Subject: Dragon figure for our park and mall shows

Hello,

We run walk-through shows in parks and shopping malls, and we want an animatronic western dragon on a lava rock. It should nod, look about, open its mouth, blink, beat its wings, sweep its tail, roar and breathe fog. The wing tips should travel at least 0.6 m, so that the back row sees them move. We would take about 60 a year, and can pay about 5,500 euros each.

The stage bay is 4.2 m long and 4 m wide, with 2.4 m of headroom. Two people must be able to roll the dragon about on a smooth floor, so please keep everything together under 180 kg. It plays all day through the season.

In the parks it stands in the open, in showers and wind. Reckon with wind that turns each wing about its root with 100 N m; the wings must keep beating in that. Supply is one 230 V socket, at most 1,000 W, and the socket can be 25 m away.

Visitors will touch it. They will sit on the rock for photographs, so it must bear 500 N wherever someone can sit. Children will put a hand in the mouth, and the jaw has to give way when it shuts on one.

It should start by itself when somebody comes within 6 m, or from a remote control, and we may add a coin unit later. Our staff need to stop it at once, and it must not start again on its own after that.

Our technicians are handy with spanners and a meter, but they don't program machines. Please send us a proposal.

Regards,
Show manager

**Design reasoning**

**What wind, visitors and the stage ask**

The wind gives 100 N m about each wing's shaft. The wing itself, estimated at 5 kg, adds up to 49 N × 0.7 m × cos 38° = 27 N m. The second load is 500 N anywhere on the rock. The price must cover seven motions, so each has to be cheap.

**Decisions**

1. **The limbs carry the body.** A central column would be simpler, but some 500 mm of it would show between rock and belly. Instead four bent S355 tubes, 32 x 1.5 mm, run inside arms and legs, bolted to the body above and the base frame below. The base frame is bolted to a 2,000 x 1,000 mm trolley on four braked casters.

2. **One-way gearmotors with cranks.** Reversing, position-controlled axes would need an encoder and a reversing driver each, and technicians who can set them up. Here a motor turns one way, and a crank, rod and rocker make one swing per turn. The linkage sets the travel, so no fault in the controls can overrun it. It also multiplies torque: the wing motor's 52 N m used directly would fail against 127 N m.

3. **The wing motors stand in the rock.** The wrist is 90 mm wide at its narrowest and the gear case is 92 mm across. So each wing's 25 mm shaft runs down through the rock to two UCP205 pillow blocks and a motor on the base frame. One motor plate design serves both sides. The motor isn't mirrored, so the left wing parks at its lowest and the right at its highest.

4. **Torque, needed against available.** Available is motor torque × 0.94 × rocker / crank. The needs, apart from wind, are estimates to be tested.
   - Wing: 127 N m; 52 × 0.94 × 155/40 = 189
   - Neck pitch: 80 N m; 42 × 0.94 × 200/35 = 226, helped by a balance spring
   - Neck yaw: 25 N m; 25 × 0.94 × 117/40 = 69
   - Tail: 15 N m; 25 × 0.94 × 135/35 = 91
   - Eyelids: 0.3 N m; 0.4 × 0.94 × 18/12 = 0.56

   The controller stops the show at 0.8 of rated current, which still leaves a wing 151 N m.

5. **Wing fingers in S355 tube.** If the first finger, 25 x 2 mm, took the whole 127 N m at its root, the stress would be 127,000 / 770 mm³ = 165 MPa. Three fingers share it.

6. **A jaw that gives.** A rigid rod would pass on the motor's full 12.7 N m. The jaw's rod is a 60 N traction gas strut on a 54 mm rocker, so it yields at 3.2 N m, about 10 N at the front teeth, 0.33 m away. Its 35 mm stroke exceeds the crank's 32 mm throw, so the motor can finish its turn with the jaw held.

7. **A tube cage under the rock.** Foam alone would let a visitor down onto the cranks. Ribs of 16 x 1 mm tube, the two front ones of solid bar, cross the trolley and stand mostly on its three long tubes, in spans of up to 482 mm. With 500 N in one span and the rib's far end held down, 13/64 × 500 × 482 = 49 N m, or 294 MPa. That rules out S235 and suits S355. Without the middle post the same load would give 724 MPa. If the far end could lift, 500 × 482 / 4 = 60 N m would give 362 MPa. So an M10 bolt comes up through the trolley's tube into a tapped plug in every post and every arch's end; only the post on the front cross tube is held by the cage tie, which is screwed down beside it. The two front ribs run up to 209 mm past the right-hand rail. With all 500 N on one tip a tube would see 628 MPa, and the foam can't be trusted to share it between both ribs, so these two are solid 16 mm bar of S355, at 500 × 209 / 402 mm³ = 260 MPa. The other ribs run at most 111 mm past a rail, which gives 500 × 111 / 166 mm³ = 334 MPa. A wall 0.1 mm thin would make that 364 MPa, so these three must become solid bar too, at 138 MPa; the model still has tube.

8. **Moulded foam flesh.** Hand carving would be repeated 60 times a year. Moulds do it once, and shells split at the middle plane come straight out of them, except that the sockets on the head's crown need a side core; the scales flatten and lean away from the parting. A silicone skin covers the seams. Over the neck and tail joints it runs on thin foam sleeves, 3.6 mm in the middle, which stretch.

9. **Parking without brakes.** A proximity switch sees each crank once a turn. Pitch, jaw and wings park at dead centre, where a load can't turn the crank.

10. **Hose and leads.** The 25 mm fog hose climbs the left leg and, with the head raised, only rises from the floor to the head, so condensate runs back; just the last bend dips to the nozzle. The loom climbs the right leg. Two junction boxes, on base frame and spine, take a keyed plug from every motor and switch. Two hooks on the yoke hold hose and leads above the yaw rod.

**Making, at 60 a year**

- Frames: square tube, sawn, drilled and welded; mild steel except where wind or a hand bends it.
- Limbs, fingers, arches and hoops: bent tube and rod.
- Decks, rockers, cranks and flanges: laser-cut plate, tapped where needed.
- Hubs: sawn bar, reamed; shafts: ground C45, for the eyelids stainless steel.
- Flesh, rock, horns and claws: moulded foam.
- Membranes: cloth cut flat. The fans are sewn to tape round the finger tubes.
- Eyelids and fog nozzle: sintered nylon; eyes: printed resin.
- Control box: folded sheet.
- Bought: gearmotors, bearing units, rod ends, strut, casters, 600 W supply, fog machine, sensor, hand-held remote, cable reel.

**Assembly and service**

1. Weld the trolley and screw in the casters. Bolt on the base frame. Weld each cage together on its own trolley and base frame, with its feet bolted and its tie screwed down, as the foot bolts have only 0.5 mm of play each way. Then lift it off and fit both wing drives.
2. Build neck and tail as units and bolt them to the spine. Hook in the spring.
3. Turn every crank through a full turn and set its switch. Route hose and leads along spine and neck.
4. Glue on the body's shells and sleeves, and bolt on the limbs, the legs with their inner shells.
5. Screw down the cage, bolt its feet from below, and bolt the body's feet to the base. Lay hose and loom through the cage and up the legs. Close the four rock slabs round the posts and glue on the rest of the limbs' flesh.
6. Pin on the wings and attach the sails. Fit mouth, horns and crests.
7. Close the flank hatches, finish the skin, plug in the control box and run the show for 24 hours.

For service, the skin is slit at a hatch, head or tail seam and sealed again. To reach the wing drives, the rock over them has to be cut open and glued again.

**Check against the brief**

The model that follows leaves out the hand-held remote, which is bought, and still lacks the barrier, the rain shelter, three more sensors, the solid short ribs and the boots round the wing shafts. All five hold up its release.

- Stage bay: met for the dragon, still open with the barrier. About 3.7 m long with the head at its furthest, and 3.45 m wide with both wings at their lowest.
- Headroom: met, about 2.16 m with the head raised.
- Mass under 180 kg: estimated at 144 kg with the reel, before barrier, shelter, extra sensors and solid short ribs, which may add 180 − 144 = 36 kg at most; to be weighed with them, and rolled by two people.
- Wing tip travel: met, 0.81 m.
- Wings beating in wind: met for the motor (151 against 127 N m) and for the fingers' static strength (165 of 355 MPa); to be tested on the whole wing. Fatigue at the fingers' welded roots, at 8 × 60 = 480 beats an hour, has to be worked out before release.
- Standing in wind: not shown. Tipping over the casters, 0.95 m apart, must be calculated.
- Rock, 500 N: met for the ribs within their spans (294 of 355 MPa) and at the two front ones' tips (260 MPa); missed at the short ribs' tips until these are solid. The bolted feet and the front right-hand corner must be tested. The foam between and beyond the ribs is to be tested too.
- Jaw: yields at 3.2 N m, but presses harder toward the corner of the mouth. To be tested, also that the strut still lifts the jaw's weight.
- Showers: missed for the control box and the fog machine, whose vents are open; they and the cable reel must stand under cover. A ventilated shelter that keeps all three off the wet ground must come with the dragon; its form and place have to be worked out, and the heat in it is to be tested. The skinned figure, with sealed bearings and a belly drain, is to be tested. Rain can also reach the wing motors through the 64 mm holes round their shafts, which need boots.
- All-day running: to be tested, above all the neck sleeve, whose nape stretches by a third.
- Supply: met. With every motor at the limit where the controller stops the show, they draw 15.3 A x 24 V = 367 W, and the fog machine takes 400 W, which leaves room for sound and losses. The reel holds 30 m.
- Starting: met in front of the sensor, which reaches 7 m but sees only a 90 degree field; missed on the other sides. For these, three more (4 × 90 = 360 degrees) must be wired to the same input, and their places have to be worked out with the barrier; their fields only just meet, so gaps between them and the view past the barrier are to be tested. The board has a radio receiver, a four-key 433 MHz hand-held remote comes with the dragon, and a coin unit has its socket.
- Stopping: met for the motors' current, not shown for the axes, which can creep. Barrier and shelter must leave the stop and reset buttons within reach from outside, and staff may press reset only once everyone is out. A latching button drops the motors' contactor, and no motor runs until reset is pressed.
- Roar: a sound player and a 20 W loudspeaker; to be tested for loudness outdoors.
- Fog: to be tested, as it must pass over 5 m of hose with a 20 mm bore.
- Upkeep without programming: met for the drives, which come apart with spanners, hex keys and a pin punch, and have a plug on every lead, but not for reaching them.
- Price: not costed; parts, moulds and labour must be set against the 5,500 euros before release. One-way motors, sawn tube, the shared wing plate and moulded flesh serve it.

One danger I don't accept: a wing can push with about 95 N at its tip in mid swing (151 N m / 1.59 m), and harder near the ends, so people should stay out of its sweep. The nodding head can push with about 160 N at the snout in mid swing (0.8 × 226 N m / 1.12 m), and harder near the ends. A barrier must keep them out, with a gate that unlocks only once every drive is parked, or in an emergency by staff or from inside, and then cuts the motors' contactor; its place within the 4 m bay has to be worked out. Visitors could then touch the dragon only at rest; the buyer must say whether that will do.

Still open: an axis cut off away from dead centre can creep to the end of its swing, so either its gears must be shown to hold it or it needs a brake. Service means cutting and resealing skin or rock; screwed hatches have to be designed. One trade-off I accept: the wings rest unevenly.

design.py (build123d, millimetres) builds the pieces and their assembly, and ends with product, the parts list, where each made piece names the folder of its shop programs. Its other words: bodies: what moves as one, the first standing still; joins: how the copies of a body hold; joints: a tree, each at 0 in the pose drawn; loops: pins that close a linkage; springs: their two ends; cables: drawn only; order: each copy with the way it comes from, and how far; show: about six seconds of the product at work; beside: lies by the product; slings: cloth or cord fast to two bodies; carries: the load of its use; yearly: how many are made in a year; spec: the ratings, loads, sizes and flows of such a product; drives: what moves each axis. Part 1 of 5:

FILE: design.py
"""Animatronic western dragon on a lava rock: welded steel skeleton, seven crank drives, foam flesh under a silicone skin.
It faces -x, so its left side is -y."""

import math
import random
from collections import Counter
from functools import cache

from build123d import *
from build123d.topology import SkipClean


# ---------------------------------------------------------------- trolley and base frame
TROLLEY_L, TROLLEY_W, TROLLEY_TOP = 2000, 1000, 150
TROLLEY_TUBE, TROLLEY_WALL = 50, 1.2
CASTER_PAD, CASTER_PAD_T, CASTER_WHEEL, CASTER_TRAIL, CASTER_TURN = 48, 12, 70, 20, 150
CASTER_STEM, CASTER_STEM_L = 10, 11
TUBE, TUBE_WALL = 40, 1.5  # square tube of the base frame
SPINE_WALL = 2
BASE_TOP = TROLLEY_TOP + TUBE
BASE_FRONT, BASE_REAR, BASE_RAIL_Y = -560, 470, 290
OUTRIGGER_Y, CARRIER_X = 560, -90  # on the left
FOOT, FOOT_T, FOOT_BOLTS, FOOT_DRAIN = 108, 4, 80, 20
BASE_SLEEVE, BASE_WASHER = (20, 2), (28, 10.5, 4)  # the two weldments may be 3 mm out each way at every bolt

# ---------------------------------------------------------------- skeleton
SPINE_Z, SPINE_FRONT, SPINE_REAR = 1000, -290, 670
PITCH = Vector(-270, 0, 1290)
YAW = Vector(-370, 0, 1335)  # on top of the yoke's deck
TAIL = Vector(780, 0, 900)  # on top of the tail's deck
JAW = Vector(-1045, 0, 1650)
EYE = Vector(-1092, 0, 1780)
SHOULDER = Vector(-120, 290, 1220)  # the right arm's flange
HIP, HIP_CLOCK = Vector(400, 140, SPINE_Z + TUBE), -19  # the right leg's flange, turned so that the tube passes between two screws
LIMB_D, LIMB_WALL, LIMB_BEND = 32, 1.5, 70
FLANGE, FLANGE_T, FLANGE_BOLTS, FLANGE_ROOM = 68, 8, 48, 98
NECK_RISE, NECK_BEAM, NECK_BEAM_L, BEAM_WALL = 37, 30, 545, 1.5
TAIL_DIP, TAIL_BEAM, TAIL_BEAM_L, TAIL_WALL = 12, 25, 620, 2
HOOP_D, HOOP_STUBS, HOOP_BEND = 6, 8, 10
PLATE, THICK_PLATE, HEAD_PLATE, CARRIER_T, SADDLE_T = 4, 6, 3, 5, 8
SHOULDER_ARM_END = SHOULDER.X - TUBE / 2
CHEEK_Y = 38
POST_X, POST_H = 85, 120  # between the decks of the yoke and of the tail
HUB_20, HUB_20_L, HUB_25, HUB_25_L, ROCKER_HUB_L = 32, 94, 40, 96, 30
SHAFT_20_L, PITCH_SHAFT_L, WING_SHAFT_L = 200, 184, 328
PILLOW_H, PILLOW_BOLTS, PILLOW_Y, FLANGE_UNIT_BOLTS = 36.5, 105, 70, 64  # UCP205 and UCF204
PILLOW_SCREW_Z, FLANGE_SCREW_Z = 15, 28  # the set screws of their inner rings
WING_DROP, WING_BEARINGS = 285, (75, 160)  # along the wing's shaft: hub to motor plate, motor plate to the pillow blocks
SPRING_AT, SPRING_D, SPRING_WIRE, SPRING_COILS, SPRING_FREE = (-75, 70), 28, 3.5, 48, 215
TAIL_BOLTS, LEAD_IN = (130, 170), 1
JAW_BOSS_D, JAW_BOSS_L, JAW_BOSS_TOP, JAW_HUB, JAW_HUB_L = 20, 36.6, 6.3, 20, 30
JAW_PIN_D, JAW_PIN_L, JAW_COLLAR = 10, 86, (20, 10)  # DIN 705 collar
JAW_STEM_D, JAW_STEM_WALL, JAW_STEM_L = 12, 1.5, 290
JAW_BUSH_D, HOOK_HOLE = 13, 7
EYE_PLATE_X, LID_SHAFT_D, LID_SHAFT_L, LID_SHAFT_MITRE = -1034, 6, 50, 30  # the mitre clocks the eyeball
EAR_W, EAR_H, EAR_FOOT = 20, 9, 12  # the ears that the spring is hooked into
SPRING_LOW, SPRING_HIGH = SPINE_Z, YAW.Z - THICK_PLATE - EAR_FOOT
GUIDE_Y, GUIDE_Z, GUIDE_R = 74, 90, 18  # two hooks on the yoke's post keep hose and leads above the yaw rod
SKULL, SKULL_TUBE, SKULL_WALL, SKULL_LAP, SKULL_BEND = [(-1050, 1838), (-1315, 1635)], 16, 1.5, 75, 40
TAIL_TUBE, TAIL_TUBE_WALL, TAIL_TUBE_END = 20, 1.5, [(1940, 767), (2070, 781)]
# hoops and the rooms that they keep open in the flesh: place along the spine or beam, half width, bottom and top from its middle
TORSO_ROOM = [(-440, 115, 10, 200), (-330, 206, -66, 280), (-200, 236, -106, 420), (-90, 245, -118, 480), (50, 224, -136, 445), (190, 194, -146, 385), (320, 178, -165, 290),
              (540, 200, -185, 200), (705, 176, -185, 136)]
COLLAR, COLLAR_RISE = (-311, 1363), 45  # the middle of the torso's mouth
COLLAR_ROOM = [(-175, 212, -326, 302), (-90, 196, -303, 266), (-35, 172, -258, 240), (5, 155, -216, 216)]
NECK_ROOM = [(70, 124, -100, 166), (165, 104, -80, 158), (275, 92, -84, 148), (385, 88, -98, 126), (590, 80, -130, 98)]
TAIL_ROOM = [(40, 136, -130, 124), (130, 118, -112, 112), (300, 90, -104, 80), (470, 66, -84, 56), (625, 40, -62, 28)]
TORSO_HOOPS, COLLAR_HOOP, NECK_HOOPS, TAIL_HOOPS = TORSO_ROOM[4:8], COLLAR_ROOM[2], NECK_ROOM[1:4], TAIL_ROOM[1:4]
HOOP_CORNER, HOOP_BITE = 30, 0.8  # half the flat of a hoop; how far it presses into the foam
HEAD_ROOM = [(-1130, 1700), (-1132, 1775), SKULL[0], (-930, 1838), (-790, 1805), (-690, 1720), (-850, 1590), (-1040, 1600), (-1065, 1690)]
HEAD_BAY = [(-1058, 1700), (-1058, 1812), (-930, 1826), (-790, 1790), (-690, 1720), (-850, 1600), (-1010, 1620)]
LEVER_BAY = (-1066, -1026, 1753, 1807, 90)  # what the lids' levers sweep: x, z and half width
HOSE_D, HOSE_WAY = 25, [(515, 330), (518, 405), (584, 548), (372, 782), (478, 1030)]
NOZZLE, NOZZLE_DIP = Vector(-1128, 0, 1662), 55

# ---------------------------------------------------------------- crank drives
# one set of sizes for each class of linkage; heights are from the face of the motor plate
BIG = dict(bolt=10, bolt_l=30, ball=14, eye=28, reach=43, neck=15, engaged=15, spacer=5, top=18, crank_t=12, rocker_t=10, shaft=20, hub=16, nose=58, grub=(6, 6),
           screw=(6, 12), screws=[(25, 25), (-25, 25), (-25, -25), (25, -25)], switch=8, switch_r=52, switch_gap=1, plate=PLATE, hole=42)
MID = dict(bolt=6, bolt_l=20, ball=9, eye=20, reach=30, neck=11, engaged=9, spacer=3, top=14, crank_t=8, rocker_t=6, shaft=8, hub=11, nose=31, grub=(4, 6),
           screw=(4, 8), screws=[(-9, 14), (-9, -14), (31, -14), (31, 14)], switch=8, switch_r=27, switch_gap=1, plate=HEAD_PLATE, hole=11)
SMALL = dict(bolt=3, bolt_l=16, ball=6, eye=12, reach=21, neck=6.5, engaged=6, spacer=2, top=8.5, crank_t=5, rocker_t=3.5, shaft=4, hub=7, nose=20, grub=(3, 4),
             screw=(3, 6), screws=[(8.5, 0), (-8.5, 0)], switch=4, switch_r=17, switch_gap=0.5, plate=HEAD_PLATE, hole=6)
ROCKER_GAP, KEY, KEY_TOP = 8, 6, 12.8  # DIN 6885 key 6 x 6 on the 20 mm motor shafts
CRANK_HUB_D, CRANK_HUB_L, CRANK_ROOT, MOTOR_SHOULDER = 38, 23, 14.5, (25, 1)  # the hub reaches through the motor plate to the shaft's shoulder: 90 MPa on the key at 52 N m
STRUT_D, STRUT_STROKE, STRUT_NEWTONS = 19, 35, 60  # the jaw's rod: it gives at 3.2 N m, and by more than the crank's throw
# class, crank, rocker, rod, middle of the swing, side of the rod, pose from the middle, angle of the motor, angle of the home switch
LINKS = {"pitch": (BIG, 35, 200, 130, -90, 1, -5, 0, 180), "yaw": (BIG, 40, 117, 170, -55, 1, 0, -90, 135), "tail": (BIG, 35, 135, 170, -55, 1, 0, 180, 135),
         "wing": (BIG, 40, 155, 150, 15, -1, 0, 0, -75), "jaw": (MID, 16, 54, 160, 75, -1, 12, 75, 165), "lids": (SMALL, 12, 18, 70, 90, 1, 40, 169, 215)}

# ---------------------------------------------------------------- control box and what stands by it
BOX_L, BOX_W, BOX_H, BOX_T, BOX_FEET = 250, 140, 190, 1.2, 8
BOX_FLANGE, BOX_SCREW_IN, BOX_SCREW_Z, LID_SCREW_Y, LID_LIP = 17, 9.5, (20, 174), 35, 12
BOX_AT, BOX_TURN = (-533, -1019), 37
SPEAKER_Z, SPEAKER_D, SPEAKER_BOLTS = 120, 104, 84
HANDLE_SCREWS = (75, 115)
SOCKETS = {"motion": (70, 100, 28), "sensor": (125, 85, 16), "fog": (160, 85, 16), "coin": (195, 85, 16)}  # in the right wall: x, z, hole
VENT_SLOT = (30, 4)
STOP_AT, RESET_AT = (38, 164), (38, 122)  # in the left wall, at the corner furthest from the wing: x and z
MAIN_SWITCH_AT, AERIAL_AT, INLET_AT, EARTH_AT, EARTH_BAR_AT, RAIL_AT = (33, 165), (34, 112), (18, 84), (40, 62), (9, 142), (-24, 118)  # in the back wall: y and z
RAIL_SCREWS, EARTH_BAR_STUDS, EARTH_WAYS, EARTH_PITCH, EARTH_BAR_H = 30, 56, 5, 8, 14
SIDE_STUDS, LID_STUD, STUD_D = {1: (45, 70), -1: (222, 66)}, 170, 4  # flush earth studs in the loose panels
SUPPLY, SUPPLY_SCREWS = (215, 115, 50), (150, 50)
BOARD_L, BOARD_W, BOARD_T, BOARD_AT, BOARD_HOLES, BOARD_STANDOFF = 170, 120, 1.6, (150, 120), (160, 110), 8
BOARD_R, BOARD_SCREW_D = 3, 3.2
OUTPUT_X, OUTPUT_PITCH, OUTPUT_Y = -70, 17, 45  # the board's terminals, from its middle
TERMINALS = {"supply": (72, 8), "speaker": (-68, -50), "home": (-46, -50), "sensor": (14, -50), "coin": (36, -50), "aerial": (56, -16.5)}
FOGGER, FOGGER_AT, FOGGER_TURN, FOGGER_NOZZLE_Z = (195, 130, 105), (-560, -1203), -28, 45
SENSOR_AT, SENSOR_TURN, SENSOR_LENS_Z = (-782, -1163), -112, 188
REEL_D, REEL_W, REEL_Z, REEL_AT, REEL_TURN = 350, 140, 195, (105, -1205), -24

# ---------------------------------------------------------------- limbs: the elbows are mirrored, but the right wrist stands further forward and out than the left
LEFT, RIGHT = -1, 1
STRIDE = Vector(-125, 55, 0)
WRIST, ELBOW = Vector(-262, -540, 540), Vector(-110, -715, 1125)  # left
PALM_Z, HEEL_Z = 452, 345
LEG_Y, HIP_PAD = 290, 212
KNEE, HOCK, HEEL = (305, 765), (535, 545), (BASE_REAR, 400)  # x and z

# ---------------------------------------------------------------- wings, in the plane of the fan: x along the fingers, from the hub
WING_HUB = Vector(-255, -610, 400)  # left
WING_POSE = {LEFT: 1, RIGHT: 11}  # how far each stands above its lowest, where its membrane is taut
WING_AZIMUTH, WING_RISE, WING_CLOCK, WING_TILT = 35, 38, 151, 15
FINGERS = [  # tube, wall, corners of its path, bend radius, radius of the flesh at root and tip, bare tip
    (25, 2, [(20, 26), (130, 26), (1090, 350), (1574, 743)], (200, 900), (37, 20), 70),
    (20, 1.5, [(20, 0), (930, 0), (1667, 311)], (1000,), (26, 17), 60),
    (19, 1.2, [(20, -22), (70, -22), (190, -100), (965, -345), (1496, -185)], (100, 200, 400), (24, 16), 50)]
RIB_PITCH, RIB_H, SLEEVE_START, CUFF_END = 24, 3, 75, 330
CUFF = [(-46, 22, -46, -22, 14, 2), (-34, 57, -34, -54, 42, 3), (10, 64, 10, -66, 46, 3), (100, 66, 100, -72, 43, 3), (200, 62, 200, -106, 18, 4), (CUFF_END, 92, CUFF_END, -143, 7, 6)]
CUFF_CLEAR = [(-15, -35, 50), (40, -40, 48), (110, -50, 40), (190, -100, 34), (280, -128, 34), (370, -157, 34)]  # along its lower edge: x, y and the room that it needs
BRACE_X, BRACE_D = 620, 8
CLOTH, HEM_GAP, HEM_STEPS, BINDING_LAP = 0.6, 2, 20, 12
FINGER_NAMES, BINDING_FLAPS = ("First", "Second", "Third"), ((-1, 1), (-1, 1), (0, 1))  # the sides of each finger on which cloth is sewn in
SAIL_BOW = (14, 9, 620, 250, 37)  # the left inner membrane seen along the forearm: offset, lean, straight, radius, turn
FOLD_START, FOLD_END, SAIL_HEM = 110, (820, 500), (-30, 700)  # the right one: its seam in the fan, and its hem up the forearm

# ---------------------------------------------------------------- flesh: rows of (top x, top z, bottom x, bottom z, half width, fullness)
TORSO = [(-128, 1546, -494, 1180, 190, 2.1), (-40, 1512, -490, 1075, 224, 2.1), (40, 1480, -425, 965, 248, 2.2), (130, 1442, -265, 880, 254, 2.2),
         (230, 1395, -30, 838, 236, 2.3), (340, 1325, 200, 822, 206, 2.4), (500, 1245, 450, 795, 232, 2.5), (700, 1164, 695, 786, 203, 2.6)]
NECK = [TORSO[0], (-215, 1556, -503, 1270, 164, 2.1), (-335, 1602, -556, 1372, 140, 2.1), (-470, 1690, -662, 1458, 124, 2.1), (-605, 1770, -798, 1516, 116, 2.1),
        (-738, 1838, -912, 1564, 116, 2.2)]
HEAD = [(-1356, 1632, -1357, 1575, 14, 2.2), (-1348, 1660, -1350, 1548, 36, 2.4), (-1320, 1684, -1318, 1535, 54, 2.6), (-1268, 1712, -1245, 1545, 62, 2.6),
        (-1205, 1762, -1170, 1560, 72, 2.5), (-1140, 1812, -1100, 1555, 96, 2.6), (-1060, 1866, -1040, 1545, 116, 2.7), (-955, 1900, -985, 1545, 132, 2.6),
        (-845, 1888, -948, 1555, 130, 2.4), NECK[-1]]
TAIL_ROWS = [TORSO[-1], (900, 1085, 880, 796, 148, 2.4), (1150, 985, 1105, 765, 108, 2.2), (1420, 888, 1390, 735, 76, 2.1),
             (1700, 822, 1695, 715, 52, 2), (1980, 805, 1990, 737, 32, 2), (2200, 822, 2206, 788, 16, 2), (2290, 830, 2292, 820, 5, 2)]
# the lower jaw, along its gums from the chin: (along and height of the top, along and depth of the bottom, half width)
JAW_ROWS = [(-26, 6, -25, 16, 12), (-21, 20, -12, 40, 31), (10, 35, 24, 66, 50), (130, 45, 133, 90, 66), (230, 50, 235, 104, 92), (295, 50, 305, 132, 106), (400, 40, 440, 130, 98)]
CHIN, GUM_RISE = (-1258, 1395), 54
LIP, LIP_RISE = (-1354, 1562), 22
CHEEK = [(-1047, 1689), (-985, 1500)]  # where the jaw meets the head
KNUCKLE_R, KNUCKLE_W, LINING, TOOTH_PLATE = 126, 80, 3, 2
NOSTRIL = (-1308, 1652, 22, 21, 9, 16)  # x, z, its floor from the middle, half length, half height, slope
# swellings: centre (x, z, out), length, width, slope, height
HEAD_SWELLS = [(-1078, 1826, 72, 62, 27, 20, 54), (-1140, 1790, 56, 30, 22, 55, 24), (-1092, 1778, 84, 32, 22, 10, -7), (-1085, 1732, 100, 52, 18, 15, 14), (-1306, 1664, 40, 40, 26, 12, 19),
               (-985, 1722, 128, 70, 26, 12, 14), (-1230, 1628, 62, 120, 16, 22, 8), (-1215, 1705, 56, 70, 22, 35, -8)]
JAW_SWELLS = [(-1188, 1372, 10, 26, 26, 0, 10), (-1045, 1575, 100, 60, 40, 50, 8), (-1184, 1376, 6, 11, 11, 0, 26),  # chin, cheek, the chin's spike; then the knobs along its edge
              (-1140, 1428, 30, 11, 11, 0, 15), (-1090, 1480, 42, 11, 11, 0, 15), (-1048, 1510, 50, 12, 12, 0, 18)]
BODY_SWELLS = [(-162, 1348, 193, 138, 116, 14, 85), (-88, 1243, 230, 150, 111, 33, 70), (-330, 1090, 150, 150, 120, 60, 18), (-20, 1440, 120, 170, 70, -20, 14),
               (430, 1020, 225, 150, 130, 0, 10), (-400, 1450, 160, 230, 55, -42, 12)]
FLANK_HATCH, BELLY_DRAIN = (-20, 180, 950, 1170), (600, 12)  # x and z; x and diameter
# the sleeves that carry the skin over the joints of neck and tail: rows of the whole loft, and how many of them stretch
NECK_STEPS, NECK_SLEEVE, TAIL_STEPS, TAIL_SLEEVE = 55, 20, 70, 8
SLEEVE_WALL, SLEEVE_RIM = 3.6, 7
THROAT_H, THROAT_FROM, THROAT_LAPS = 7, 0.66, (0, 1.3, 1.2, 0.9, 0.5)
CHEST = [(-435, 1225), (-225, 960)]  # the edge of its large plates
SCALE_HEM, SCALE_TALLEST, SCALE_LEAN = 2.5, 8, 0.85
# arm, in its own plane, x down the forearm from the elbow, y toward the body: (outer x, y, inner x, y, half thickness); the upper arm's y is a share of its length
UPPER_ARM = [(-190, 1.16, 104, 1.16, 136), (-178, 1.0, 92, 1.0, 126), (-146, 0.78, 66, 0.8, 100), (-112, 0.52, 50, 0.56, 80), (-96, 0.24, 48, 0.32, 76)]
ARM_ROOT_DROP, SHOULDER_ROOM = {LEFT: (33, 33, 14, 0, 0), RIGHT: (0,) * 5}, (55, 85)  # so that both arms meet the same shoulder; the hole behind it
FOREARM = [(-62, -40, 66, 82, 74), (40, -78, 110, 70, 74), (190, -72, 215, 64, 66), (380, -54, 385, 50, 52), (540, -44, 540, 46, 47), (620, -50, 620, 56, 56), (680, -62, 680, 74, 70), (750, -60, 750, 74, 68)]
LEG = [(470, 1168, 440, 1176, 14, 2), (545, 1125, 345, 1140, 66, 2.1), (585, 1010, 262, 1030, 98, 2.2), (520, 880, 222, 880, 96, 2.2), (440, 790, 214, 738, 74, 2.2), (470, 720, 330, 640, 62, 2.3),
       (590, 620, 450, 560, 48, 2.5), (612, 520, 462, 490, 46, 2.5), (572, 420, 420, 430, 52, 2.4), (570, 335, 385, 335, 72, 2.2)]
LIMB_FLESH = 20  # round the hollows of the limbs
THIGH_ROOM = [(515, 1115, 365, 1125, 36, 2.1), (560, 1005, 286, 1022, 64, 2.4), (498, 885, 246, 885, 64, 2.4), (430, 808, 238, 775, 54, 2.2)]
SHANK_ROOM = [(480, 680, 375, 630, 38, 2.3), (570, 612, 470, 568, 30, 2.5), (592, 516, 482, 494, 28, 2.5), (556, 430, 444, 438, 32, 2.4)]
# horns, claws and toes: points of the middle line with the radius there
HORN = [(0, 0, 42), (60, 1, 42), (132, 18, 35), (214, 42, 26), (307, 51, 19), (389, 39, 13), (468, 0, 4)]
CHEEK_HORN = [(0, 0, 27), (45, -16, 31), (105, -29, 26), (195, -19, 15), (290, 0, 3)]
SPIKE = [(0, 0, 19), (30, 2, 20), (70, 3, 13), (125, -6, 2)]
STUD = [(0, 0, 15), (20, 1, 15), (45, 0, 9), (72, -6, 2)]
SPINE = [(0, 0, 19), (30, 14, 17), (85, 25, 11), (160, 0, 2)]
CLAW = [(0, 0, 16), (20, -8, 16), (46, -36, 11), (58, -80, 2)]
TOE = [(0, 0, 33), (40, 5, 30), (80, 14, 33), (112, 12, 26), (148, 2, 29), (182, -14, 23)]
FANG, TOOTH = (10, 19), (9, 14)  # root diameter, length
EYE_R, EYE_TURN, EYE_BACK, EYE_SLIT, EYE_OPENING = 28, 25, 10, (2.6, 13), (22, 19)
LID_T, LID_GAP, BROW_GAP, LID_HUB_D, LID_BORE, LID_PLAY = 1.2, 0.8, 2.5, 11, 6.1, 0.3
LID_FROM, LID_TO, LID_END = 40, 130, 24  # open, up from level: it lies under the brow
CREST_T = 12
TOE_SCUTES, SCUTE_H = 7, 3
FLUTES = {"Horn": 10, "Cheek horn": 6}
# where they stand on the left of the head and neck: piece, root, and a point that they aim at
HORNS = [("Horn", (-869, -67, 1853), (-517, -230, 2133)), ("Cheek horn", (-873, -116, 1756), (-601, -190, 1842)),
         ("Spike", (-958, -89, 1860), (-850, -160, 1920)), ("Spike", (-950, -115, 1810), (-850, -165, 1850)), ("Spike", (-945, -124, 1766), (-850, -195, 1805)),
         ("Spike", (-926, -126, 1716), (-810, -190, 1700)), ("Spike", (-958, -122, 1673), (-859, -180, 1646)), ("Spike", (-868, -114, 1684), (-770, -155, 1664)),
         ("Spike", (-926, -108, 1633), (-830, -150, 1596)), ("Spike", (-950, -44, 1887), (-878, -56, 1990)),
         ("Stud", (-1072, -59, 1862), (-1034, -66, 1922)), ("Stud", (-1016, -59, 1873), (-975, -70, 1940)), ("Stud", (-999, -107, 1823), (-955, -160, 1860))]
CROWN_W = 75
CROWN_STUDS, CROWN_RISE = [(-1083, 1850), (-1022, 1877), (-962, 1895), (-900, 1892)], 58
NECK_STUDS = [((-796, -103, 1630), (-740, -132, 1605)), ((-738, -101, 1583), (-683, -134, 1555)), ((-674, -98, 1546), (-624, -132, 1516))]
NECK_SPOTS = [(-740, 1695), (-692, 1652), (-622, 1595), (-562, 1526), (-520, 1480)]
BACK_SPINES = [((-90, 1530), 36), ((30, 1483), 18), ((170, 1423), 5), ((310, 1341), 0), ((450, 1266), 0), ((600, 1202), 0)]
TAIL_SPINES = [((925, 1072), 5), ((1080, 1010), 5), ((1260, 940), 8), ((1440, 879), 12)]
TAIL_STUDS = [((1620, 832), 35), ((1800, 811), 38), ((1980, 803), 40), ((2110, 810), 42)]
CREST = [(-740, 1822), (-672, 1968), (-662, 1912), (-560, 1902), (-578, 1850), (-492, 1826), (-506, 1782), (-426, 1732), (-434, 1698), (-338, 1645), (-300, 1589), (-362, 1620), (-380, 1614),
         (-470, 1675), (-600, 1752)]
SIDE_CREST = [(0, -7), (10, 22), (150, 62), (140, 36), (300, 68), (282, 38), (410, 56), (398, 30), (490, 30), (486, 10), (380, 1), (372, -11), (240, -6)]
# a ray runs out to each tip of a crest: its root, and how far it is bowed
CREST_RAYS, SIDE_CREST_RAYS, RAY_BOW = [(-733, 1846), (-700, 1875), (-630, 1815), (-555, 1765), (-470, 1700)], [(14, 12), (130, 10), (270, 10), (390, 12)], 0.12
RAY_R, CREST_GROOVE, CREST_GROOVE_PITCH = 11, 4, 12
SIDE_CREST_AT = [(-722, -84, 1777), (-290, -84, 1554), (0.33, -0.6, 0.72)]  # its start, its end, and the way that it leans
LIP_LINE = [(7, 24), (25, 41), (50, 50), (100, 58), (150, 64), (200, 71), (250, 86), (300, 102), (326, 110)]  # along the upper lip: half width of the palate
GUM_LINE = [(-18, 24), (0, 39), (25, 47), (50, 51), (100, 56), (150, 64), (200, 78), (250, 89), (300, 94), (345, 74)]
UPPER_TEETH = [(15, 8), (22, 26), (41, 35), (58, 43), (76, 45), (94, 48), (112, 50), (130, 53), (148, 55), (166, 58), (184, 60), (202, 63), (220, 66)]
LOWER_TEETH = [(4, 10), (12, 28), (43, 28), (61, 31), (78, 33), (94, 36), (110, 38), (126, 41), (142, 43), (158, 46), (174, 48), (190, 51)]
FANGS = (1, 3, 6)
TONGUE = [(60, 5, 60, -5, 4, 2), (78, 20, 78, -20, 11, 2.2), (150, 30, 150, -30, 15, 2.4), (230, 38, 230, -38, 15, 2.4), (295, 38, 295, -38, 8, 2.4)]
FINGER_AIMS = [(176, 6), (199, 20), (231, 36)]  # on the left: heading and dip
TOE_AIMS = [(160, -8), (205, -8), (250, -8)]
WEB = [(600, 34), (110, 30), (30, 110), (50, 1.0)]
SAIL_LINE = [(0, -70), (0, 700), (129, 738), (246, 771), (375, 824), (494, 896), (568, 971), (647, 1086), (732, 1234), (797, 1390), (827, 1390), (741, 1130), (657, 910), (607, 800), (356, 380),
             (262, 215), (238, 170), (147, 10), (117, -20), (84, -70)]
MOUTH_WEB, MOUTH_WEB_Y = (232, 320, 338, 205), 55  # along the lip, then back along the gums
# rock: corners, then humps of (x, y, length, width, height)
ROCK_CORNERS = [(-740, -650), (680, -540), (680, 560), (-820, 770)]
ROCK_RIM, ROCK_TOP, ROCK_SHOULDER, ROCK_GRID, ROCK_RIDGE, ROCK_FLUTE = 55, 140, 170, 40, 30, 16
ROCK_WALL, ROCK_WEB = 18, 22  # a web runs down to every rib and bar of the cage
ROCK_BULGES = {LEFT: (-210, 330, 72), RIGHT: (-300, 260, 55)}  # under the hands: x, length, how far
ROCK_HUMPS = [(-470, 300, 230, 240, 175), (-230, -545, 210, 125, 135), (-370, 610, 190, 120, 105), (-135, -290, 220, 210, 135), (-200, 330, 200, 230, 75), (-540, -480, 90, 110, 55)]
ROCK_CRAGS = [(-215, 400, 75, 95, 100), (-400, -320, 62, 72, 135), (-600, -80, 55, 65, 70), (-150, -590, 75, 70, 45), (-270, 640, 85, 75, 60)]  # flat on top
HOSE_EXIT, POST_HOLE, SHAFT_HOLE = -455, (54, 412), (64, 203)  # the holes' diameters, and their place up the arm's post and along the wing's shaft

# ---------------------------------------------------------------- the cage that carries the rock and guards the wings' cranks; it stands on the trolley's three long tubes
CAGE_D, CAGE_WALL, CAGE_BEND, CAGE_NOTCH, CAGE_TIE, CAGE_TIE_T, CAGE_SCREW_Y = 16, 1, 40, 4, 24, 2, 22
RIB_LOW, RIB_HIGH, ARCH_TOP = 238, 278, 262
RIB_LENGTHS = {"Long rock rib": 1260, "Short rock rib": 1080}
# where each crosses the left and the right rail, its height, and its left end from the trolley's middle
RIBS = [("Long rock rib", -645, -715, RIB_LOW, -575), ("Long rock rib", -520, -620, RIB_HIGH, -585), ("Short rock rib", -395, -523, RIB_HIGH, -590),
        ("Short rock rib", -235, -400, RIB_HIGH, -535), ("Short rock rib", 75, -90, RIB_HIGH, -495)]
ARCHES, ARCH = [(175, 65), (275, 220), (375, 375), (545, 545)], [(476, TROLLEY_TOP), (476, 212), (385, ARCH_TOP)]
# bars between the last two ribs, over the drives: the height of each kind, and their places along the rib
CAGE_BARS = {"Crank guard": (392, (-420, -335, -250, 260, 340, 420)), "Rocker guard": (335, (-505, -165, 500)), "Rock bar": (RIB_HIGH, (-25, 95))}
GUARD_CROWN = (95, 190)


# ================================================================ helpers
def way(degrees, length=1.0):
    return Vector(length * math.cos(math.radians(degrees)), length * math.sin(math.radians(degrees)))


def sided(v, side, stride=False):
    """A point or direction of the left side, on that side."""
    v = Vector(v)
    return v if side == LEFT else Vector(v.X, -v.Y, v.Z) + (STRIDE if stride else Vector())


def block(x0, x1, y0, y1, z0, z1):
    return Solid.make_box(x1 - x0, y1 - y0, z1 - z0, Plane((x0, y0, z0)))


def peg(a, b, d):
    a, b = Vector(a), Vector(b)
    return Solid.make_cylinder(d / 2, (b - a).length, Plane(a, z_dir=b - a))


def ball(at, r, pole=(1, 0, 0), seam=(0, 0, -1)):
    return Solid.make_sphere(r, Plane(at, x_dir=seam, z_dir=pole), -90, 90)


def prism(points, z0, z1):
    return Solid.extrude(Face(Wire.make_polygon([(p[0], p[1], z0) for p in map(tuple, points)])), (0, 0, z1 - z0))


def bent(points, radii, closed=False):
    """A path through the corners, each rounded by its radius."""
    points = [Vector(p) for p in points]
    corners = range(len(points)) if closed else range(1, len(points) - 1)
    radii = [radii] * len(corners) if isinstance(radii, (int, float)) else radii
    turns = []
    for k, r in zip(corners, radii):
        p = points[k]
        a, b = (points[k - 1] - p).normalized(), (points[(k + 1) % len(points)] - p).normalized()
        half = math.radians(a.get_angle(b)) / 2
        turns.append((p + a * (r / math.tan(half)), p + (a + b).normalized() * (r / math.sin(half) - r), p + b * (r / math.tan(half))))
    edges, here = [], turns[-1][2] if closed else points[0]
    for start, middle, end in turns:
        edges += [Edge.make_line(here, start), Edge.make_three_point_arc(start, middle, end)]
        here = end
    return Wire(edges if closed else [*edges, Edge.make_line(here, points[-1])])


def bowed(points, bows):
    """A closed outline whose sides are arcs, each bowed to its left by a share of its length."""
    points, edges = [Vector(p) for p in points], []
    for a, b, bow in zip(points, points[1:] + points[:1], bows):
        edges.append(Edge.make_three_point_arc(a, (a + b) / 2 + Vector(a.Y - b.Y, b.X - a.X) * bow, b) if bow else Edge.make_line(a, b))
    return Face(Wire(edges))


def lever(x0, r0, x1, r1):
    """The outline round two circles on the x axis."""
    angle = math.degrees(math.acos((r0 - r1) / (x1 - x0)))
    a, b = Vector(x0, 0), Vector(x1, 0)
    return Face(Wire([Edge.make_line(a + way(-angle, r0), b + way(-angle, r1)), Edge.make_three_point_arc(b + way(-angle, r1), b + way(0, r1), b + way(angle, r1)),
                      Edge.make_line(b + way(angle, r1), a + way(angle, r0)), Edge.make_three_point_arc(a + way(angle, r0), a + way(180, r0), a + way(-angle, r0))]))


def even(rows, count):
    """Rows at even steps, on curves that pass through the given ones and never overshoot them."""
    steps = [math.dist(a[:5], b[:5]) for a, b in zip(rows, rows[1:])]
    rates = [[(v - u) / h for u, v in zip(a, b)] for a, b, h in zip(rows, rows[1:], steps)]
    slopes = [rates[0], *([2 * p * q / (p + q) if p * q > 0 else 0 for p, q in zip(a, b)] for a, b in zip(rates, rates[1:])), rates[-1]]
    out = []
    for i in range(count):
        s, k = i * sum(steps) / (count - 1), 0
        while k < len(steps) - 1 and s > steps[k]:
            s, k = s - steps[k], k + 1
        t, h = s / steps[k], steps[k]
        out.append([(1 + 2 * t) * (1 - t) ** 2 * a + t * (1 - t) ** 2 * h * p + t * t * (3 - 2 * t) * b + t * t * (t - 1) * h * q for a, b, p, q in zip(rows[k], rows[k + 1], slopes[k], slopes[k + 1])])
    return out


def swelling(p, swells):
    total = 0
    for x, y, z, length, width, slope, height in swells:
        d = p - Vector(x, y, z)
        along = d.dot(way(slope))
        total += height * math.exp(-(along / length) ** 2 - (d.dot(d) - along * along) / width**2)
    return total


def hide(rows, count, around, swells=(), folds=None, span=slice(None)):
    """One half of a sculpted body: a loft through the rows that rises from the parting at z = 0, and runs a little past it."""
    wires = []
    for i, (xt, yt, xb, yb, width, full) in list(enumerate(even(rows, count)))[span]:
        middle, up, points = Vector(xt + xb, yt + yb) / 2, Vector(xt - xb, yt - yb) / 2, []
        for j in range(around + 1):
            c, s = math.cos(math.pi * j / around), abs(math.sin(math.pi * j / around))
            out = (up * c + Vector(0, 0, width * s)) * (abs(c) ** full + s**full) ** (-1 / full)
            points.append(middle + out + out.normalized() * (swelling(middle + out, swells) + (folds(i, j / around) if folds else 0)))
        under = [Vector(p.X, p.Y, -p.Z) for p in points]
        points = [under[2], under[1], *points, under[-2], under[-3]]
        edge = Edge.make_bspline(points, [0] * 3 + list(range(len(points) - 2)) + [len(points) - 3] * 3, 3)
        wires.append(Wire([edge, Edge.make_line(points[-1], points[0])]))
    return Solid.make_loft(wires)


def less(body, *tools):
    with SkipClean(), BuildPart() as part:
        add(body, clean=False)
        for tool in tools:
            add(tool, mode=Mode.SUBTRACT, clean=False)
    return max(part.solids(), key=lambda solid: solid.volume) if len(part.solids()) > 1 else part.solid()


def surface_of(face):
    """The point of a face's surface at u and v, each from 0 to 1."""
    surface = face.geom_adaptor()
    u0, u1, v0, v1 = surface.Bounds()
    return lambda u, v: surface.Value(u0 + u * (u1 - u0), v0 + v * (v1 - v0)).Coord()


def slopes(on, u, v):
    """The point of a half shell, its rates along u and v, and its outward normal."""
    p = Vector(on(u, v))
    du, dv = (Vector(on(u + 0.001, v)) - p) * 1000, (Vector(on(u, v + 0.001)) - p) * 1000
    out = du.cross(dv).normalized()
    return p, du, dv, out if out.Z > 0 else -out


FOOT_STEPS = [k / 8 for k in range(9)]
CELL = [(1, -1), (1, 1), (0, 2), (-1, 1), (-1, -1), (0, -2)]  # the corners of a honeycomb's cell, in half columns and thirds of a row
AROUND = [(2, 0), (1, 3), (-1, 3), (-2, 0), (-1, -3), (1, -3)]  # its neighbours


def between(a, b, t):
    return [p + (q - p) * t for p, q in zip(a, b)]


def about(cell, steps):
    return [(cell[0] + x, cell[1] + y) for x, y in steps]


def sides_of(ring):
    return list(zip(ring[-1:] + ring[:-1], ring))


def outlines(rings):
    """The loops round a set of rings that share sides."""
    sides = {side for ring in rings for side in sides_of(ring)}
    onward, loops = {a: b for a, b in sorted(sides) if (b, a) not in sides}, []
    while onward:
        loops.append([next(iter(onward))])
        while (corner := onward.pop(loops[-1][-1])) != loops[-1][0]:
            loops[-1].append(corner)
    return loops


def honeycomb(on, columns, least):
    """Its cells, and the u and v of their middles and corners. They shrink where the body narrows, but are never shorter than least."""
    luck, levels = random.Random(columns), [0]
    while levels[-1] < 1 or len(levels) % 3:
        _, du, dv, _ = slopes(on, 0.5, min(levels[-1], 0.99))
        levels.append(levels[-1] + 0.3 * max(du.length / columns, least) / dv.length)
    start, end = (v + way_in * SCALE_HEM / slopes(on, 0.5, 0.99 * v)[2].length for v, way_in in ((0, 1), (1, -1)))
    places, last = {}, len(levels) - 1
    for y in range(-1, last + 2):
        for x in range(2 * columns + 1):
            level = levels[min(max(y, 0), last)] + (luck.uniform(-0.3, 0.3) * (levels[y] - levels[y - 1]) if 0 < y < last else 0)
            places[x, y] = ((x + luck.uniform(-0.22, 0.22)) / (2 * columns), start + (end - start) * level / levels[-1])
    return [(x, y) for y in range(1, last, 3) for x in range(2 + y % 2, 2 * columns - 1, 2)], places


def scale_rings(skin, columns, least, where, given):
    """The corners of each scale, and their u and v. where(point): 0 for none, 1 for small, 2 for plates of seven cells; given: more plates, by x and y."""
    on = surface_of(skin)
    cells, places = honeycomb(on, columns, least)
    border = [tuple(p) for e in skin.edges() for count in [int(e.length / 3) + 1] for p in e.positions([k / count for k in range(count + 1)], PositionMode.PARAMETER)]
    clear, sizes = {}, {}
    for cell in cells:
        p, corners = on(*places[cell]), [on(*places[c]) for c in about(cell, CELL)]
        reach = max(math.dist(p, c) for c in corners) + 1
        near = [Vector(q) - p for q in border if math.dist(p, q) < reach]
        sides = [(Vector(corners[k - 1]) - p, (Vector(c) - corners[k - 1]).normalized()) for k, c in enumerate(corners) if near]
        feet = [a - along * a.dot(along) for a, along in sides]
        if p[2] > 0 and not any(all(q.dot(f) < f.length * (f.length + 1) for f in feet) for q in near):
            clear[cell] = p
    while clear:
        field = [clear.popitem()]
        for cell, _ in field:
            field += [(c, clear.pop(c)) for c in about(cell, AROUND) if c in clear]
        if len(field) > 6 and skin.is_inside(field[0][1], 0.01):
            sizes.update({cell: size for cell, p in field if (size := where(Vector(p)))})
    plates = [min(sizes, key=lambda cell: math.dist(on(*places[cell])[:2], spot)) for spot in given]
    plates = [cell for cell, spot in zip(plates, given) if math.dist(on(*places[cell])[:2], spot) < least]
    rings = []
    for cell in plates + [(x, y) for (x, y), size in sizes.items() if size == 2 and (x + 4 * y) % 7 == 0]:
        group = [cell, *about(cell, AROUND)]
        if all(c in sizes for c in group):
            rings += outlines([about(c, CELL) for c in group if sizes.pop(c)])
    rings += [about(cell, CELL) for cell in sizes]
    shared = Counter(corner for ring in (*rings, *outlines(rings)) for corner in ring)
    rings = [[corner for corner in ring if shared[corner] == 3] for ring in rings]
    rings = [ring for ring in rings if len(ring) > 3]
    while islands := [loop for loop in outlines(rings) if sum((a[0] - b[0]) * (a[1] + b[1]) for a, b in sides_of(loop)) < 0]:
        last = max(islands[0], key=lambda corner: corner[1])  # a smooth crease runs on from each opening
        rings.remove(max((ring for ring in rings if last in ring), key=lambda ring: max(y for _, y in ring)))
    return rings, places


def scales(body, columns, least, rise, where, given=()):
    """Scales that pave the outer face of a half shell: the loops where they end on the skin, and their faces."""
    skin = max(body.faces().filter_by(GeomType.BSPLINE), key=lambda f: f.area * f.normal_at().Z)
    (rings, places), on, feet, faces = scale_rings(skin, columns, least, where, given), surface_of(skin), {}, []
    loops = [sides_of(loop) for loop in outlines(rings)]
    rim, (_, du, dv, _) = {side for loop in loops for side in loop}, slopes(on, 0.5, 0.5)
    outward = math.copysign(1, du.cross(dv).Z)
    for ring in rings:
        foot = [Vector(on(*places[c])) for c in ring]
        p = Vector(on(*(sum(places[c][k] for c in ring) / len(ring) for k in (0, 1))))
        out = sum(((a - p).cross(b - p) for a, b in sides_of(foot)), Vector()).normalized() * outward
        r = min((a - p).cross((b - a).normalized()).length for a, b in sides_of(foot))
        tall = min(SCALE_TALLEST, rise * r, max(0.07, 0.72 * out.Z) * r)  # toward the mould's parting they are flatter, and lean away from it
        peak, uphill = 2.2 * tall + max((f - p).dot(out) for f in foot), Z - out * out.Z
        apex = p + out * peak + uphill.normalized() * min(max(1.2 * peak * uphill.length / max(out.Z, 0.01) - r, 0), SCALE_LEAN * r)
        top = [apex + (f - apex) * (1.2 * tall / (apex - f).dot(out)) for f in foot]
        for side, (a, b), (d, c) in zip(sides_of(ring), sides_of(foot), sides_of(top)):
            if side in rim:
                feet[side] = Edge.make_spline([on(*between(places[side[0]], places[side[1]], t)) for t in FOOT_STEPS], parameters=FOOT_STEPS)
            faces.append(Face.make_surface_from_curves(feet[side], Edge.make_line(d, c)) if side in rim else Face(Wire.make_polygon([a, b, c, d])))
        faces.append(Face(Wire.make_polygon(top)))
    return [Wire([feet[side] for side in loop]) for loop in loops], faces


def with_scales(body, feet, faces):
    """The scales sewn into the face that they stand on: they rise from a shell, and are sunk in its mould."""
    skin = min(body.faces().filter_by(GeomType.BSPLINE), key=lambda f: f.distance_to(feet[0].position_at(0)))
    return Solid(Shell([*skin.make_holes(feet).faces(), *(f for f in body.faces() if not f.is_same(skin)), *faces]))


def other_half(piece):
    with BuildPart() as part:
        add(piece.mirror(Plane.XY), clean=False)
    return part.part


def taper(line, count=14, flutes=0, scutes=0):
    """A round body along a bent middle line of (x, y, radius); flutes run along it, scutes round it."""
    rows, wires = even([(*p, 0, 0) for p in line], count), []
    for k, (x, y, r, _, _) in enumerate(rows):
        a, b = rows[max(k - 1, 0)], rows[min(k + 1, count - 1)]
        across = Plane((x, y, 0), x_dir=(0, 0, 1), z_dir=(b[0] - a[0], b[1] - a[1], 0))
        if flutes:
            ring = [across.from_local_coords(way(180 * j / flutes, r * (1.13 if j % 2 else 0.9))) for j in range(2 * flutes)]
            wires.append(Wire(Edge.make_bspline(ring, list(range(2 * flutes + 1)), 3, periodic=True)))
        else:
            wires.append(Wire.make_circle(r + (SCUTE_H * (-0.7, 0.1, 0.3, 0.3)[k % 4] if scutes else 0), across))
    return Solid.make_loft(wires, ruled=bool(scutes))


def aimed(root, toward, up=(0, 0, 1)):
    """The place of a horn or toe: its x from root toward a point, its y as near to up as can be."""
    x = (Vector(toward) - Vector(root)).normalized()
    return Plane(root, x_dir=x, z_dir=x.cross(Vector(up))).location


class Link:
    """Crank, rod and rocker in the plane of their motor plate, with the joint's axis at the origin. One turn of the crank gives one swing."""

    def __init__(self, name, side=LEFT):
        self.size, self.crank, self.rocker, self.rod, middle, turn, pose, self.motor, switch = LINKS[name]
        self.plate = THICK_PLATE if name in ("yaw", "wing") else self.size["plate"]  # the yoke's deck also bears the spring, the wings' plates the wind
        self.swing = math.degrees(math.asin(self.crank / self.rocker))
        pose = WING_POSE[side] - self.swing if name == "wing" else pose
        if side == RIGHT:  # the motor isn't mirrored, so its worm housing leaves the switch only the other dead centre
            middle, turn, pose, switch = -middle, -turn, -pose, 180 - switch
        self.angle = middle + pose
        self.range = [round(-self.swing - pose + 0.15, 1), round(self.swing - pose - 0.15, 1)]
        self.tip = way(self.angle, self.rocker)
        self.centre = way(middle, math.sqrt(self.rocker**2 - self.crank**2)) + way(middle + 90 * turn, self.rod)
        span = self.tip - self.centre
        self.crank_angle = math.degrees(math.atan2(span.Y, span.X) + turn * math.acos((self.crank**2 + span.length**2 - self.rod**2) / (2 * self.crank * span.length)))
        self.pin = self.centre + way(self.crank_angle, self.crank)
        self.rod_angle = math.degrees(math.atan2(self.tip.Y - self.pin.Y, self.tip.X - self.pin.X))
        self.switch = self.centre + way(switch, self.size["switch_r"])
        self.switch_seats = [self.switch, self.centre * 2 - self.switch] if name == "wing" else [self.switch]  # one plate serves both wings
        self.screws = [self.centre + way(self.motor, x) + way(self.motor + 90, y) for x, y in self.size["screws"]]

    def holes(self, shift=Vector()):
        """What its motor plate needs: x, y and diameter."""
        return [(*tuple(p + shift)[:2], d) for p, d in ((self.centre, self.size["hole"]), *((p, self.size["switch"]) for p in self.switch_seats),
                                                        *((p, CLEAR[self.size["screw"][0]]) for p in self.screws))]


CLEAR = {3: 3.4, 4: 4.5, 5: 5.5, 6: 6.6, 8: 9, 10: 11, 12: 13.5}
HEX = {3: (5.5, 2, 2.4, 1.5), 4: (7, 2.8, 3.2, 2), 8: (13, 5.3, 6.8, 4), 6: (10, 4, 5.2, 3), 10: (16, 6.4, 8.4, 5), 12: (18, 7.5, 10.8, 6), 16: (24, 10, 14.8, 8), 28: (34, 0, 0, 5)}  # across flats, head, nut, thin nut
BUTTON = {3: (5.7, 1.65), 4: (7.6, 2.2), 6: (10.5, 3.3), 10: (17.5, 5.5)}
X, Y, Z = Vector(1, 0, 0), Vector(0, 1, 0), Vector(0, 0, 1)
FLIP = Rot(180, 0, 0)


def frame(origin, x, z):
    return Plane(origin, x_dir=x, z_dir=z).location


def point(at, p):
    return (at * Pos(p)).position


def heading(at, v):
    return point(at, v) - at.position


def upright(p, y=0.0):
    """A point of the side view, in space."""
    return Vector(tuple(p)[0], y, tuple(p)[1])


def side_view(v):
    return Vector(v.X, v.Z)


def square(pitch, turn=0):
    return [way(45 + 90 * k + turn, pitch / math.sqrt(2)) for k in range(4)]


SIDE = Plane.XZ.location  # of the halves of the flesh and the plates that stand along the dragon: their z points to its left
PITCH_AT = Pos(PITCH - Y * (TUBE / 2 + PLATE)) * SIDE
YAW_AT, TAIL_AT = Pos(YAW), Pos(TAIL) * Rot(0, 0, 180)
JAW_AT = Pos(JAW + Y * (NECK_BEAM / 2)) * SIDE
EYE_Y, EYE_Z = Link("lids").centre.length, EYE_PLATE_X - EYE.X  # the blink motor stands midway between the eyes; from its plate to their middles
EYE_PLATE_AT = frame((EYE_PLATE_X, 0, EYE.Z), -Y, -X)
LID_STACK = SMALL["ball"] + SMALL["spacer"]  # the right lid's rod lies over the left one's, on the same crank pin
HUB_FOOT = BIG["top"]
NECK_ROOT, NECK_WAY = side_view(YAW) + Vector(-HUB_20 / 2, POST_H / 2), way(180 - NECK_RISE)
TAIL_ROOT, TAIL_WAY = side_view(TAIL) + Vector(HUB_20 / 2, POST_H / 2), way(-TAIL_DIP)
WING_AXIS = Vector(*tuple(way(180 + WING_AZIMUTH, math.cos(math.radians(WING_RISE))))[:2], math.sin(math.radians(WING_RISE)))
WING_ACROSS = way(90 + WING_AZIMUTH)
FAN_X = WING_ACROSS * math.cos(math.radians(WING_CLOCK)) - WING_AXIS.cross(WING_ACROSS) * math.sin(math.radians(WING_CLOCK))
FAN_Y = WING_AXIS * math.cos(math.radians(WING_TILT)) + WING_AXIS.cross(FAN_X) * math.sin(math.radians(WING_TILT))
FOREARM_WAY = {side: (sided(ELBOW, side) - sided(WRIST, side, True)).normalized() for side in (LEFT, RIGHT)}
POST_BEND_Z = 330


def lid_link(side):
    """A lid's linkage on the eye plate. The right one is the left turned half round, so that one crank shuts both."""
    centre = Link("lids").centre
    return Rot(0, 0, 90 + 90 * side) * Pos(EYE_Y, 0, 0) * Rot(0, 0, 180 - math.degrees(math.atan2(centre.Y, centre.X)))


def right_lid_tip():
    """Where the right lid's rod meets its lever, in the frame of its linkage."""
    link = Link("lids")
    pin = point(lid_link(RIGHT).inverse() * lid_link(LEFT), link.pin)
    return way(math.degrees(math.atan2(pin.Y, pin.X) - math.acos((link.rocker**2 + pin.length**2 - link.rod**2) / (2 * link.rocker * pin.length))), link.rocker)


def lid_tip(side):
    """The end of a lid's lever, on the eye plate."""
    return point(lid_link(side), Link("lids").tip if side == LEFT else right_lid_tip())


def wing_at(side):
    """The motor plate's face on the wing's shaft: z toward the hub, x level and inward."""
    return frame(sided(WING_HUB - WING_AXIS * WING_DROP, side, True), sided(WING_ACROSS, side), sided(WING_AXIS, side))


def fan_at(side, pose=None):
    lift = (WING_POSE[side] if pose is None else pose) - WING_POSE[LEFT]
    x, y = (sided(v.rotate(Axis((0, 0, 0), WING_AXIS), lift), side) for v in (FAN_X, FAN_Y))
    return frame(sided(WING_HUB, side, True), x, x.cross(y))


def sail_root(side):
    return sided(WRIST + Vector(36, -12, 0), side, True)


def sail_at(side):
    """The inner membrane: y up the back of the forearm, x toward the first finger's tip, or toward the fold that the right one makes."""
    root, up = sail_root(side), FOREARM_WAY[side]
    tip = point(fan_at(side), FINGERS[0][2][-1] if side == LEFT else sail_fold()[1]) - root
    return frame(root, tip - up * tip.dot(up), tip.cross(up))


def sail_fold():
    """The right membrane is slack, and folds along a seam in the plane of its fan. The seam points at where the line of the forearm meets that plane."""
    local = fan_at(RIGHT).inverse()
    root, up = point(local, sail_root(RIGHT)), heading(local, FOREARM_WAY[RIGHT])
    apex = root - up * (root.Z / up.Z)
    return [apex + (Vector(FOLD_END) - apex) * ((x - apex.X) / (FOLD_END[0] - apex.X)) for x in (FOLD_START, FOLD_END[0])]


def arm_path(side):
    foot = sided(WRIST, side, True) - FOREARM_WAY[side] * ((WRIST.Z - POST_BEND_Z) / FOREARM_WAY[side].Z)
    start = Vector(SHOULDER.X, side * (SHOULDER.Y + FLANGE_T), SHOULDER.Z)
    return [start, start + Y * (side * 85), sided(ELBOW, side), foot, Vector(foot.X, foot.Y, BASE_TOP + 2 * FOOT_T)]


def arm_at(side):
    """The plane of the arm's seam: x down the forearm from the elbow, y toward the body."""
    _, shoulder, elbow, foot, _ = arm_path(side)
    return frame(elbow, foot - elbow, (foot - elbow).cross(shoulder - elbow))


def leg_path(side):
    return [Vector(HIP.X, side * (HIP.Y + FLANGE_T), HIP.Z), *(upright(p, side * LEG_Y) for p in (side_view(HIP), KNEE, HOCK, HEEL, (HEEL[0], BASE_TOP + 2 * FOOT_T)))]


def hoop_path(room, beam, up):
    """A ring of rod whose two ends come in to the beam, from above (up = 1) or below."""
    _, w, low, high = room
    w, near, far = w - HOOP_D / 2, (high if up > 0 else low) - up * HOOP_D / 2, (low if up > 0 else high) + up * HOOP_D / 2
    r = min(w - HOOP_CORNER, abs(far - near) / 2 - HOOP_D)
    half = [(HOOP_STUBS, up * beam / 2), (HOOP_STUBS, near), (w, near), (w, far)]
    return [Vector(x, y) for x, y in half + [(-x, y) for x, y in half[::-1]]], [HOOP_BEND, r, r, r, r, HOOP_BEND]


def collar_path():
    """A hoop just inside the torso's mouth, whose two ends run back to the neck post."""
    corners, radii = hoop_path(COLLAR_HOOP, 0, -1)
    middle = Vector(COLLAR) + way(180 - COLLAR_RISE, COLLAR_HOOP[0])
    hoop = [upright(middle + way(90 - COLLAR_RISE, p.Y), p.X) for p in corners[1:-1]]
    first, last = (Vector(PITCH.X - TUBE / 2, p.Y, p.Z) for p in (hoop[0], hoop[-1]))
    return [first, *hoop, last], radii


def skull_path():
    """It laps the top of the neck beam, rests on the eye plate, and ends in the snout."""
    start = NECK_ROOT + NECK_WAY * (NECK_BEAM_L - SKULL_LAP) + way(90 - NECK_RISE, (NECK_BEAM + SKULL_TUBE) / 2)
    return [start, start + NECK_WAY * ((SKULL[0][1] - start.Y) / NECK_WAY.Y), *map(Vector, SKULL)], SKULL_BEND

def tail_tube_path():
    under = TAIL_ROOT + way(-90 - TAIL_DIP, (TAIL_BEAM + TAIL_TUBE) / 2)
    return [under + TAIL_WAY * (TAIL_BEAM_L - 80), under + TAIL_WAY * (TAIL_BEAM_L + 200), *map(Vector, TAIL_TUBE_END)], 200


def rib_at(left, right):
    """The upright plane of a rib or arch: x along it to the right, y up from the floor, z to the rear."""
    along = Vector(right - left, TROLLEY_W - TROLLEY_TUBE)
    return frame(((left + right) / 2, 0, 0), along, along.cross(Z))


DRIVE_RIB = rib_at(*RIBS[-2][1:3])
GUARD_SPAN = point(DRIVE_RIB.inverse(), rib_at(*RIBS[-1][1:3]).position).Z


def guard_at(place):
    return DRIVE_RIB * frame((place, 0, 0), Z, -X)


def guard_path(top):
    start, first, second, end = Vector(0, RIB_HIGH), *(Vector(x, top) for x in GUARD_CROWN), Vector(GUARD_SPAN, RIB_HIGH)
    short = CAGE_D / 2 - CAGE_NOTCH
    return [start + (first - start).normalized() * short, *([first, second] if top > RIB_HIGH else []), end + (second - end).normalized() * short]


def arch_path():
    return [Vector(-x, z) for x, z in ARCH] + [Vector(p) for p in ARCH[::-1]]


def guide_path():
    """Out from the post, under the hose and back over it."""
    out = GUIDE_Y + GUIDE_R + 1
    return [Vector(TUBE / 2, -GUIDE_R), Vector(out, -GUIDE_R), Vector(out, GUIDE_R), Vector(GUIDE_Y - 20, GUIDE_R)], 14


def jaw_bow_path():
    """In the jaw's own plane, from the stem's end."""
    return [Vector(-200, -52), Vector(-15, -28), Vector(-15, 28), Vector(-200, 52)], 14


def gum(along, height=0.0):
    return Vector(CHIN) + way(GUM_RISE, along) + way(GUM_RISE + 90, height)


def lip(along, height=0.0):
    return Vector(LIP) + way(LIP_RISE, along) + way(LIP_RISE + 90, height)


def digits(side):
    """The places of the three fingers on the palm, then of the three toes on the heel."""
    palm, heel = sided(WRIST, side, True) - FOREARM_WAY[side] * 55, Vector(HEEL[0] - 5, side * LEG_Y, HEEL_Z + 38)
    out = []
    for centre, reach, aims in ((palm, 52, FINGER_AIMS), (heel, 58, TOE_AIMS)):
        for turn, dip in aims:
            root = centre + sided(way(turn, reach), side)
            out.append(aimed(root, root + sided(way(turn, math.cos(math.radians(dip))), side) - Z * math.sin(math.radians(dip))))
    return out


def side_crest_at(side):
    start, end, lean = (sided(p, side) for p in SIDE_CREST_AT)
    return aimed(start, end, lean)


def brace_ends(k):
    """Where the brace between finger k and the next meets each, and the slope of the finger there."""
    ends = []
    for (d, _, path, *_), face in ((FINGERS[k], -1), (FINGERS[k + 1], 1)):
        (x0, y0), (x1, y1) = next(pair for pair in zip(path, path[1:]) if pair[0][0] < BRACE_X < pair[1][0])
        slope = math.atan2(y1 - y0, x1 - x0)
        ends.append((y0 + (BRACE_X - x0) * math.tan(slope) + face * d / 2 / math.cos(slope), math.degrees(slope)))
    return ends[::-1]


# ================================================================ steelwork
def tube(size, wall, length, start=0, end=0, holes=()):
    """Square tube along z; start and end are mitres across x. holes: (z, diameter, through both walls), along y; a fourth number sets one off the middle."""
    with BuildPart() as part:
        with BuildSketch(Plane.XY.offset(-size)):
            RectangleRounded(size, size, 2 * wall)
            RectangleRounded(size - 2 * wall, size - 2 * wall, wall, mode=Mode.SUBTRACT)
        extrude(amount=length + 2 * size)
        split(bisect_by=Plane((0, 0, 0), z_dir=(-math.tan(math.radians(start)), 0, 1)))
        split(bisect_by=Plane((0, 0, length), z_dir=(-math.tan(math.radians(end)), 0, 1)), keep=Keep.BOTTOM)
        for z, d, through, *across in holes:
            add(peg((sum(across), -size * through, z), (sum(across), size, z), d), mode=Mode.SUBTRACT)
    return part.part


def rod(points, radii, d, wall=0):
    """Bent rod or tube."""
    path = bent(points, radii)
    with BuildPart() as part:
        with BuildSketch(Plane(points[0], z_dir=Vector(points[1]) - Vector(points[0]))):
            Circle(d / 2)
            if wall:
                Circle(d / 2 - wall, mode=Mode.SUBTRACT)
        sweep(path=path)
    return part.part


def plate(outline, thickness, holes=(), windows=(), cross=None):
    """Flat plate with round holes (x, y, diameter) and windows; cross: a set screw's hole, from the -x edge to the bore at the origin."""
    with BuildPart() as part:
        with BuildSketch():
            add(outline)
            for x, y, d in holes:
                with Locations((x, y)):
                    Circle(d / 2, mode=Mode.SUBTRACT)
            for window in windows:
                add(window, mode=Mode.SUBTRACT)
        extrude(amount=thickness, dir=Z)
        if cross:
            add(peg((-100, 0, thickness / 2), (0, 0, thickness / 2), cross), mode=Mode.SUBTRACT)
    return part.part


def rounded(points, r=8):
    face = Face(bent(points, r, closed=True))
    return face if face.normal_at().Z > 0 else -face


def rectangle(x0, x1, y0, y1, r=5):
    return rounded([(x0, y0), (x1, y0), (x1, y1), (x0, y1)], r)


def drilled(points, d):
    return [(p.X, p.Y, d) for p in points]


def bore_with_lead_in(d, length):
    r = d / 2
    return turned([(0, 0), (r + LEAD_IN, 0), (r, LEAD_IN), (r, length - LEAD_IN), (r + LEAD_IN, length), (0, length)])


def hub(size, length, bore, pin):
    """Square bar along z with a reamed bore, and a pin's hole along y through its middle."""
    seat = bore_with_lead_in(bore, length)
    with BuildPart() as part:
        Box(size, size, length, align=(Align.CENTER, Align.CENTER, Align.MIN))
        add([seat, peg((0, -size, length / 2), (0, size, length / 2), pin)], mode=Mode.SUBTRACT)
    return part.part


def shaft(d, length, pin, pins):
    """pins: where the pins' holes cross it, along y."""
    with BuildPart() as part:
        Cylinder(d / 2, length, align=(Align.CENTER, Align.CENTER, Align.MIN))
        chamfer(part.edges().filter_by(GeomType.CIRCLE), 1)
        for z in pins:
            add(peg((0, -d, z), (0, d, z), pin), mode=Mode.SUBTRACT)
    return part.part


def ring(outer, bore, z0, z1):
    with BuildPart() as part:
        with BuildSketch(Plane.XY.offset(z0)):
            Circle(outer / 2)
            Circle(bore / 2, mode=Mode.SUBTRACT)
        extrude(amount=z1 - z0)
    return part.part


def turned(profile):
    """Round about z, from (radius, z)."""
    with BuildPart() as part:
        with BuildSketch(Plane.XZ):
            Polygon(*profile, align=None)
        revolve(axis=Axis.Z)
    return part.part


RAIL_Y = (TROLLEY_W - TROLLEY_TUBE) / 2
RAIL_X = (TROLLEY_L - TROLLEY_TUBE) / 2
# where the cage's posts and arches are bolted to the trolley: on the left rail, on the right one, and on the middle tube (0), but for the post that stands on the base frame
CAGE_FEET = {side: [Vector(rib[1 + (side == RIGHT)], side * RAIL_Y) for rib in RIBS] + [point(rib_at(*feet), X * (side * ARCH[0][0])) for feet in ARCHES] for side in (LEFT, RIGHT)}
CAGE_FEET[0] = [(a + b) / 2 for a, b in zip(CAGE_FEET[LEFT], CAGE_FEET[RIGHT]) if abs((a.X + b.X) / 2 - BASE_FRONT) >= TUBE / 2]
OUTRIGGER_L = {side: OUTRIGGER_Y + STRIDE.Y * (side == RIGHT) - BASE_RAIL_Y - TUBE / 2 for side in (LEFT, RIGHT)}
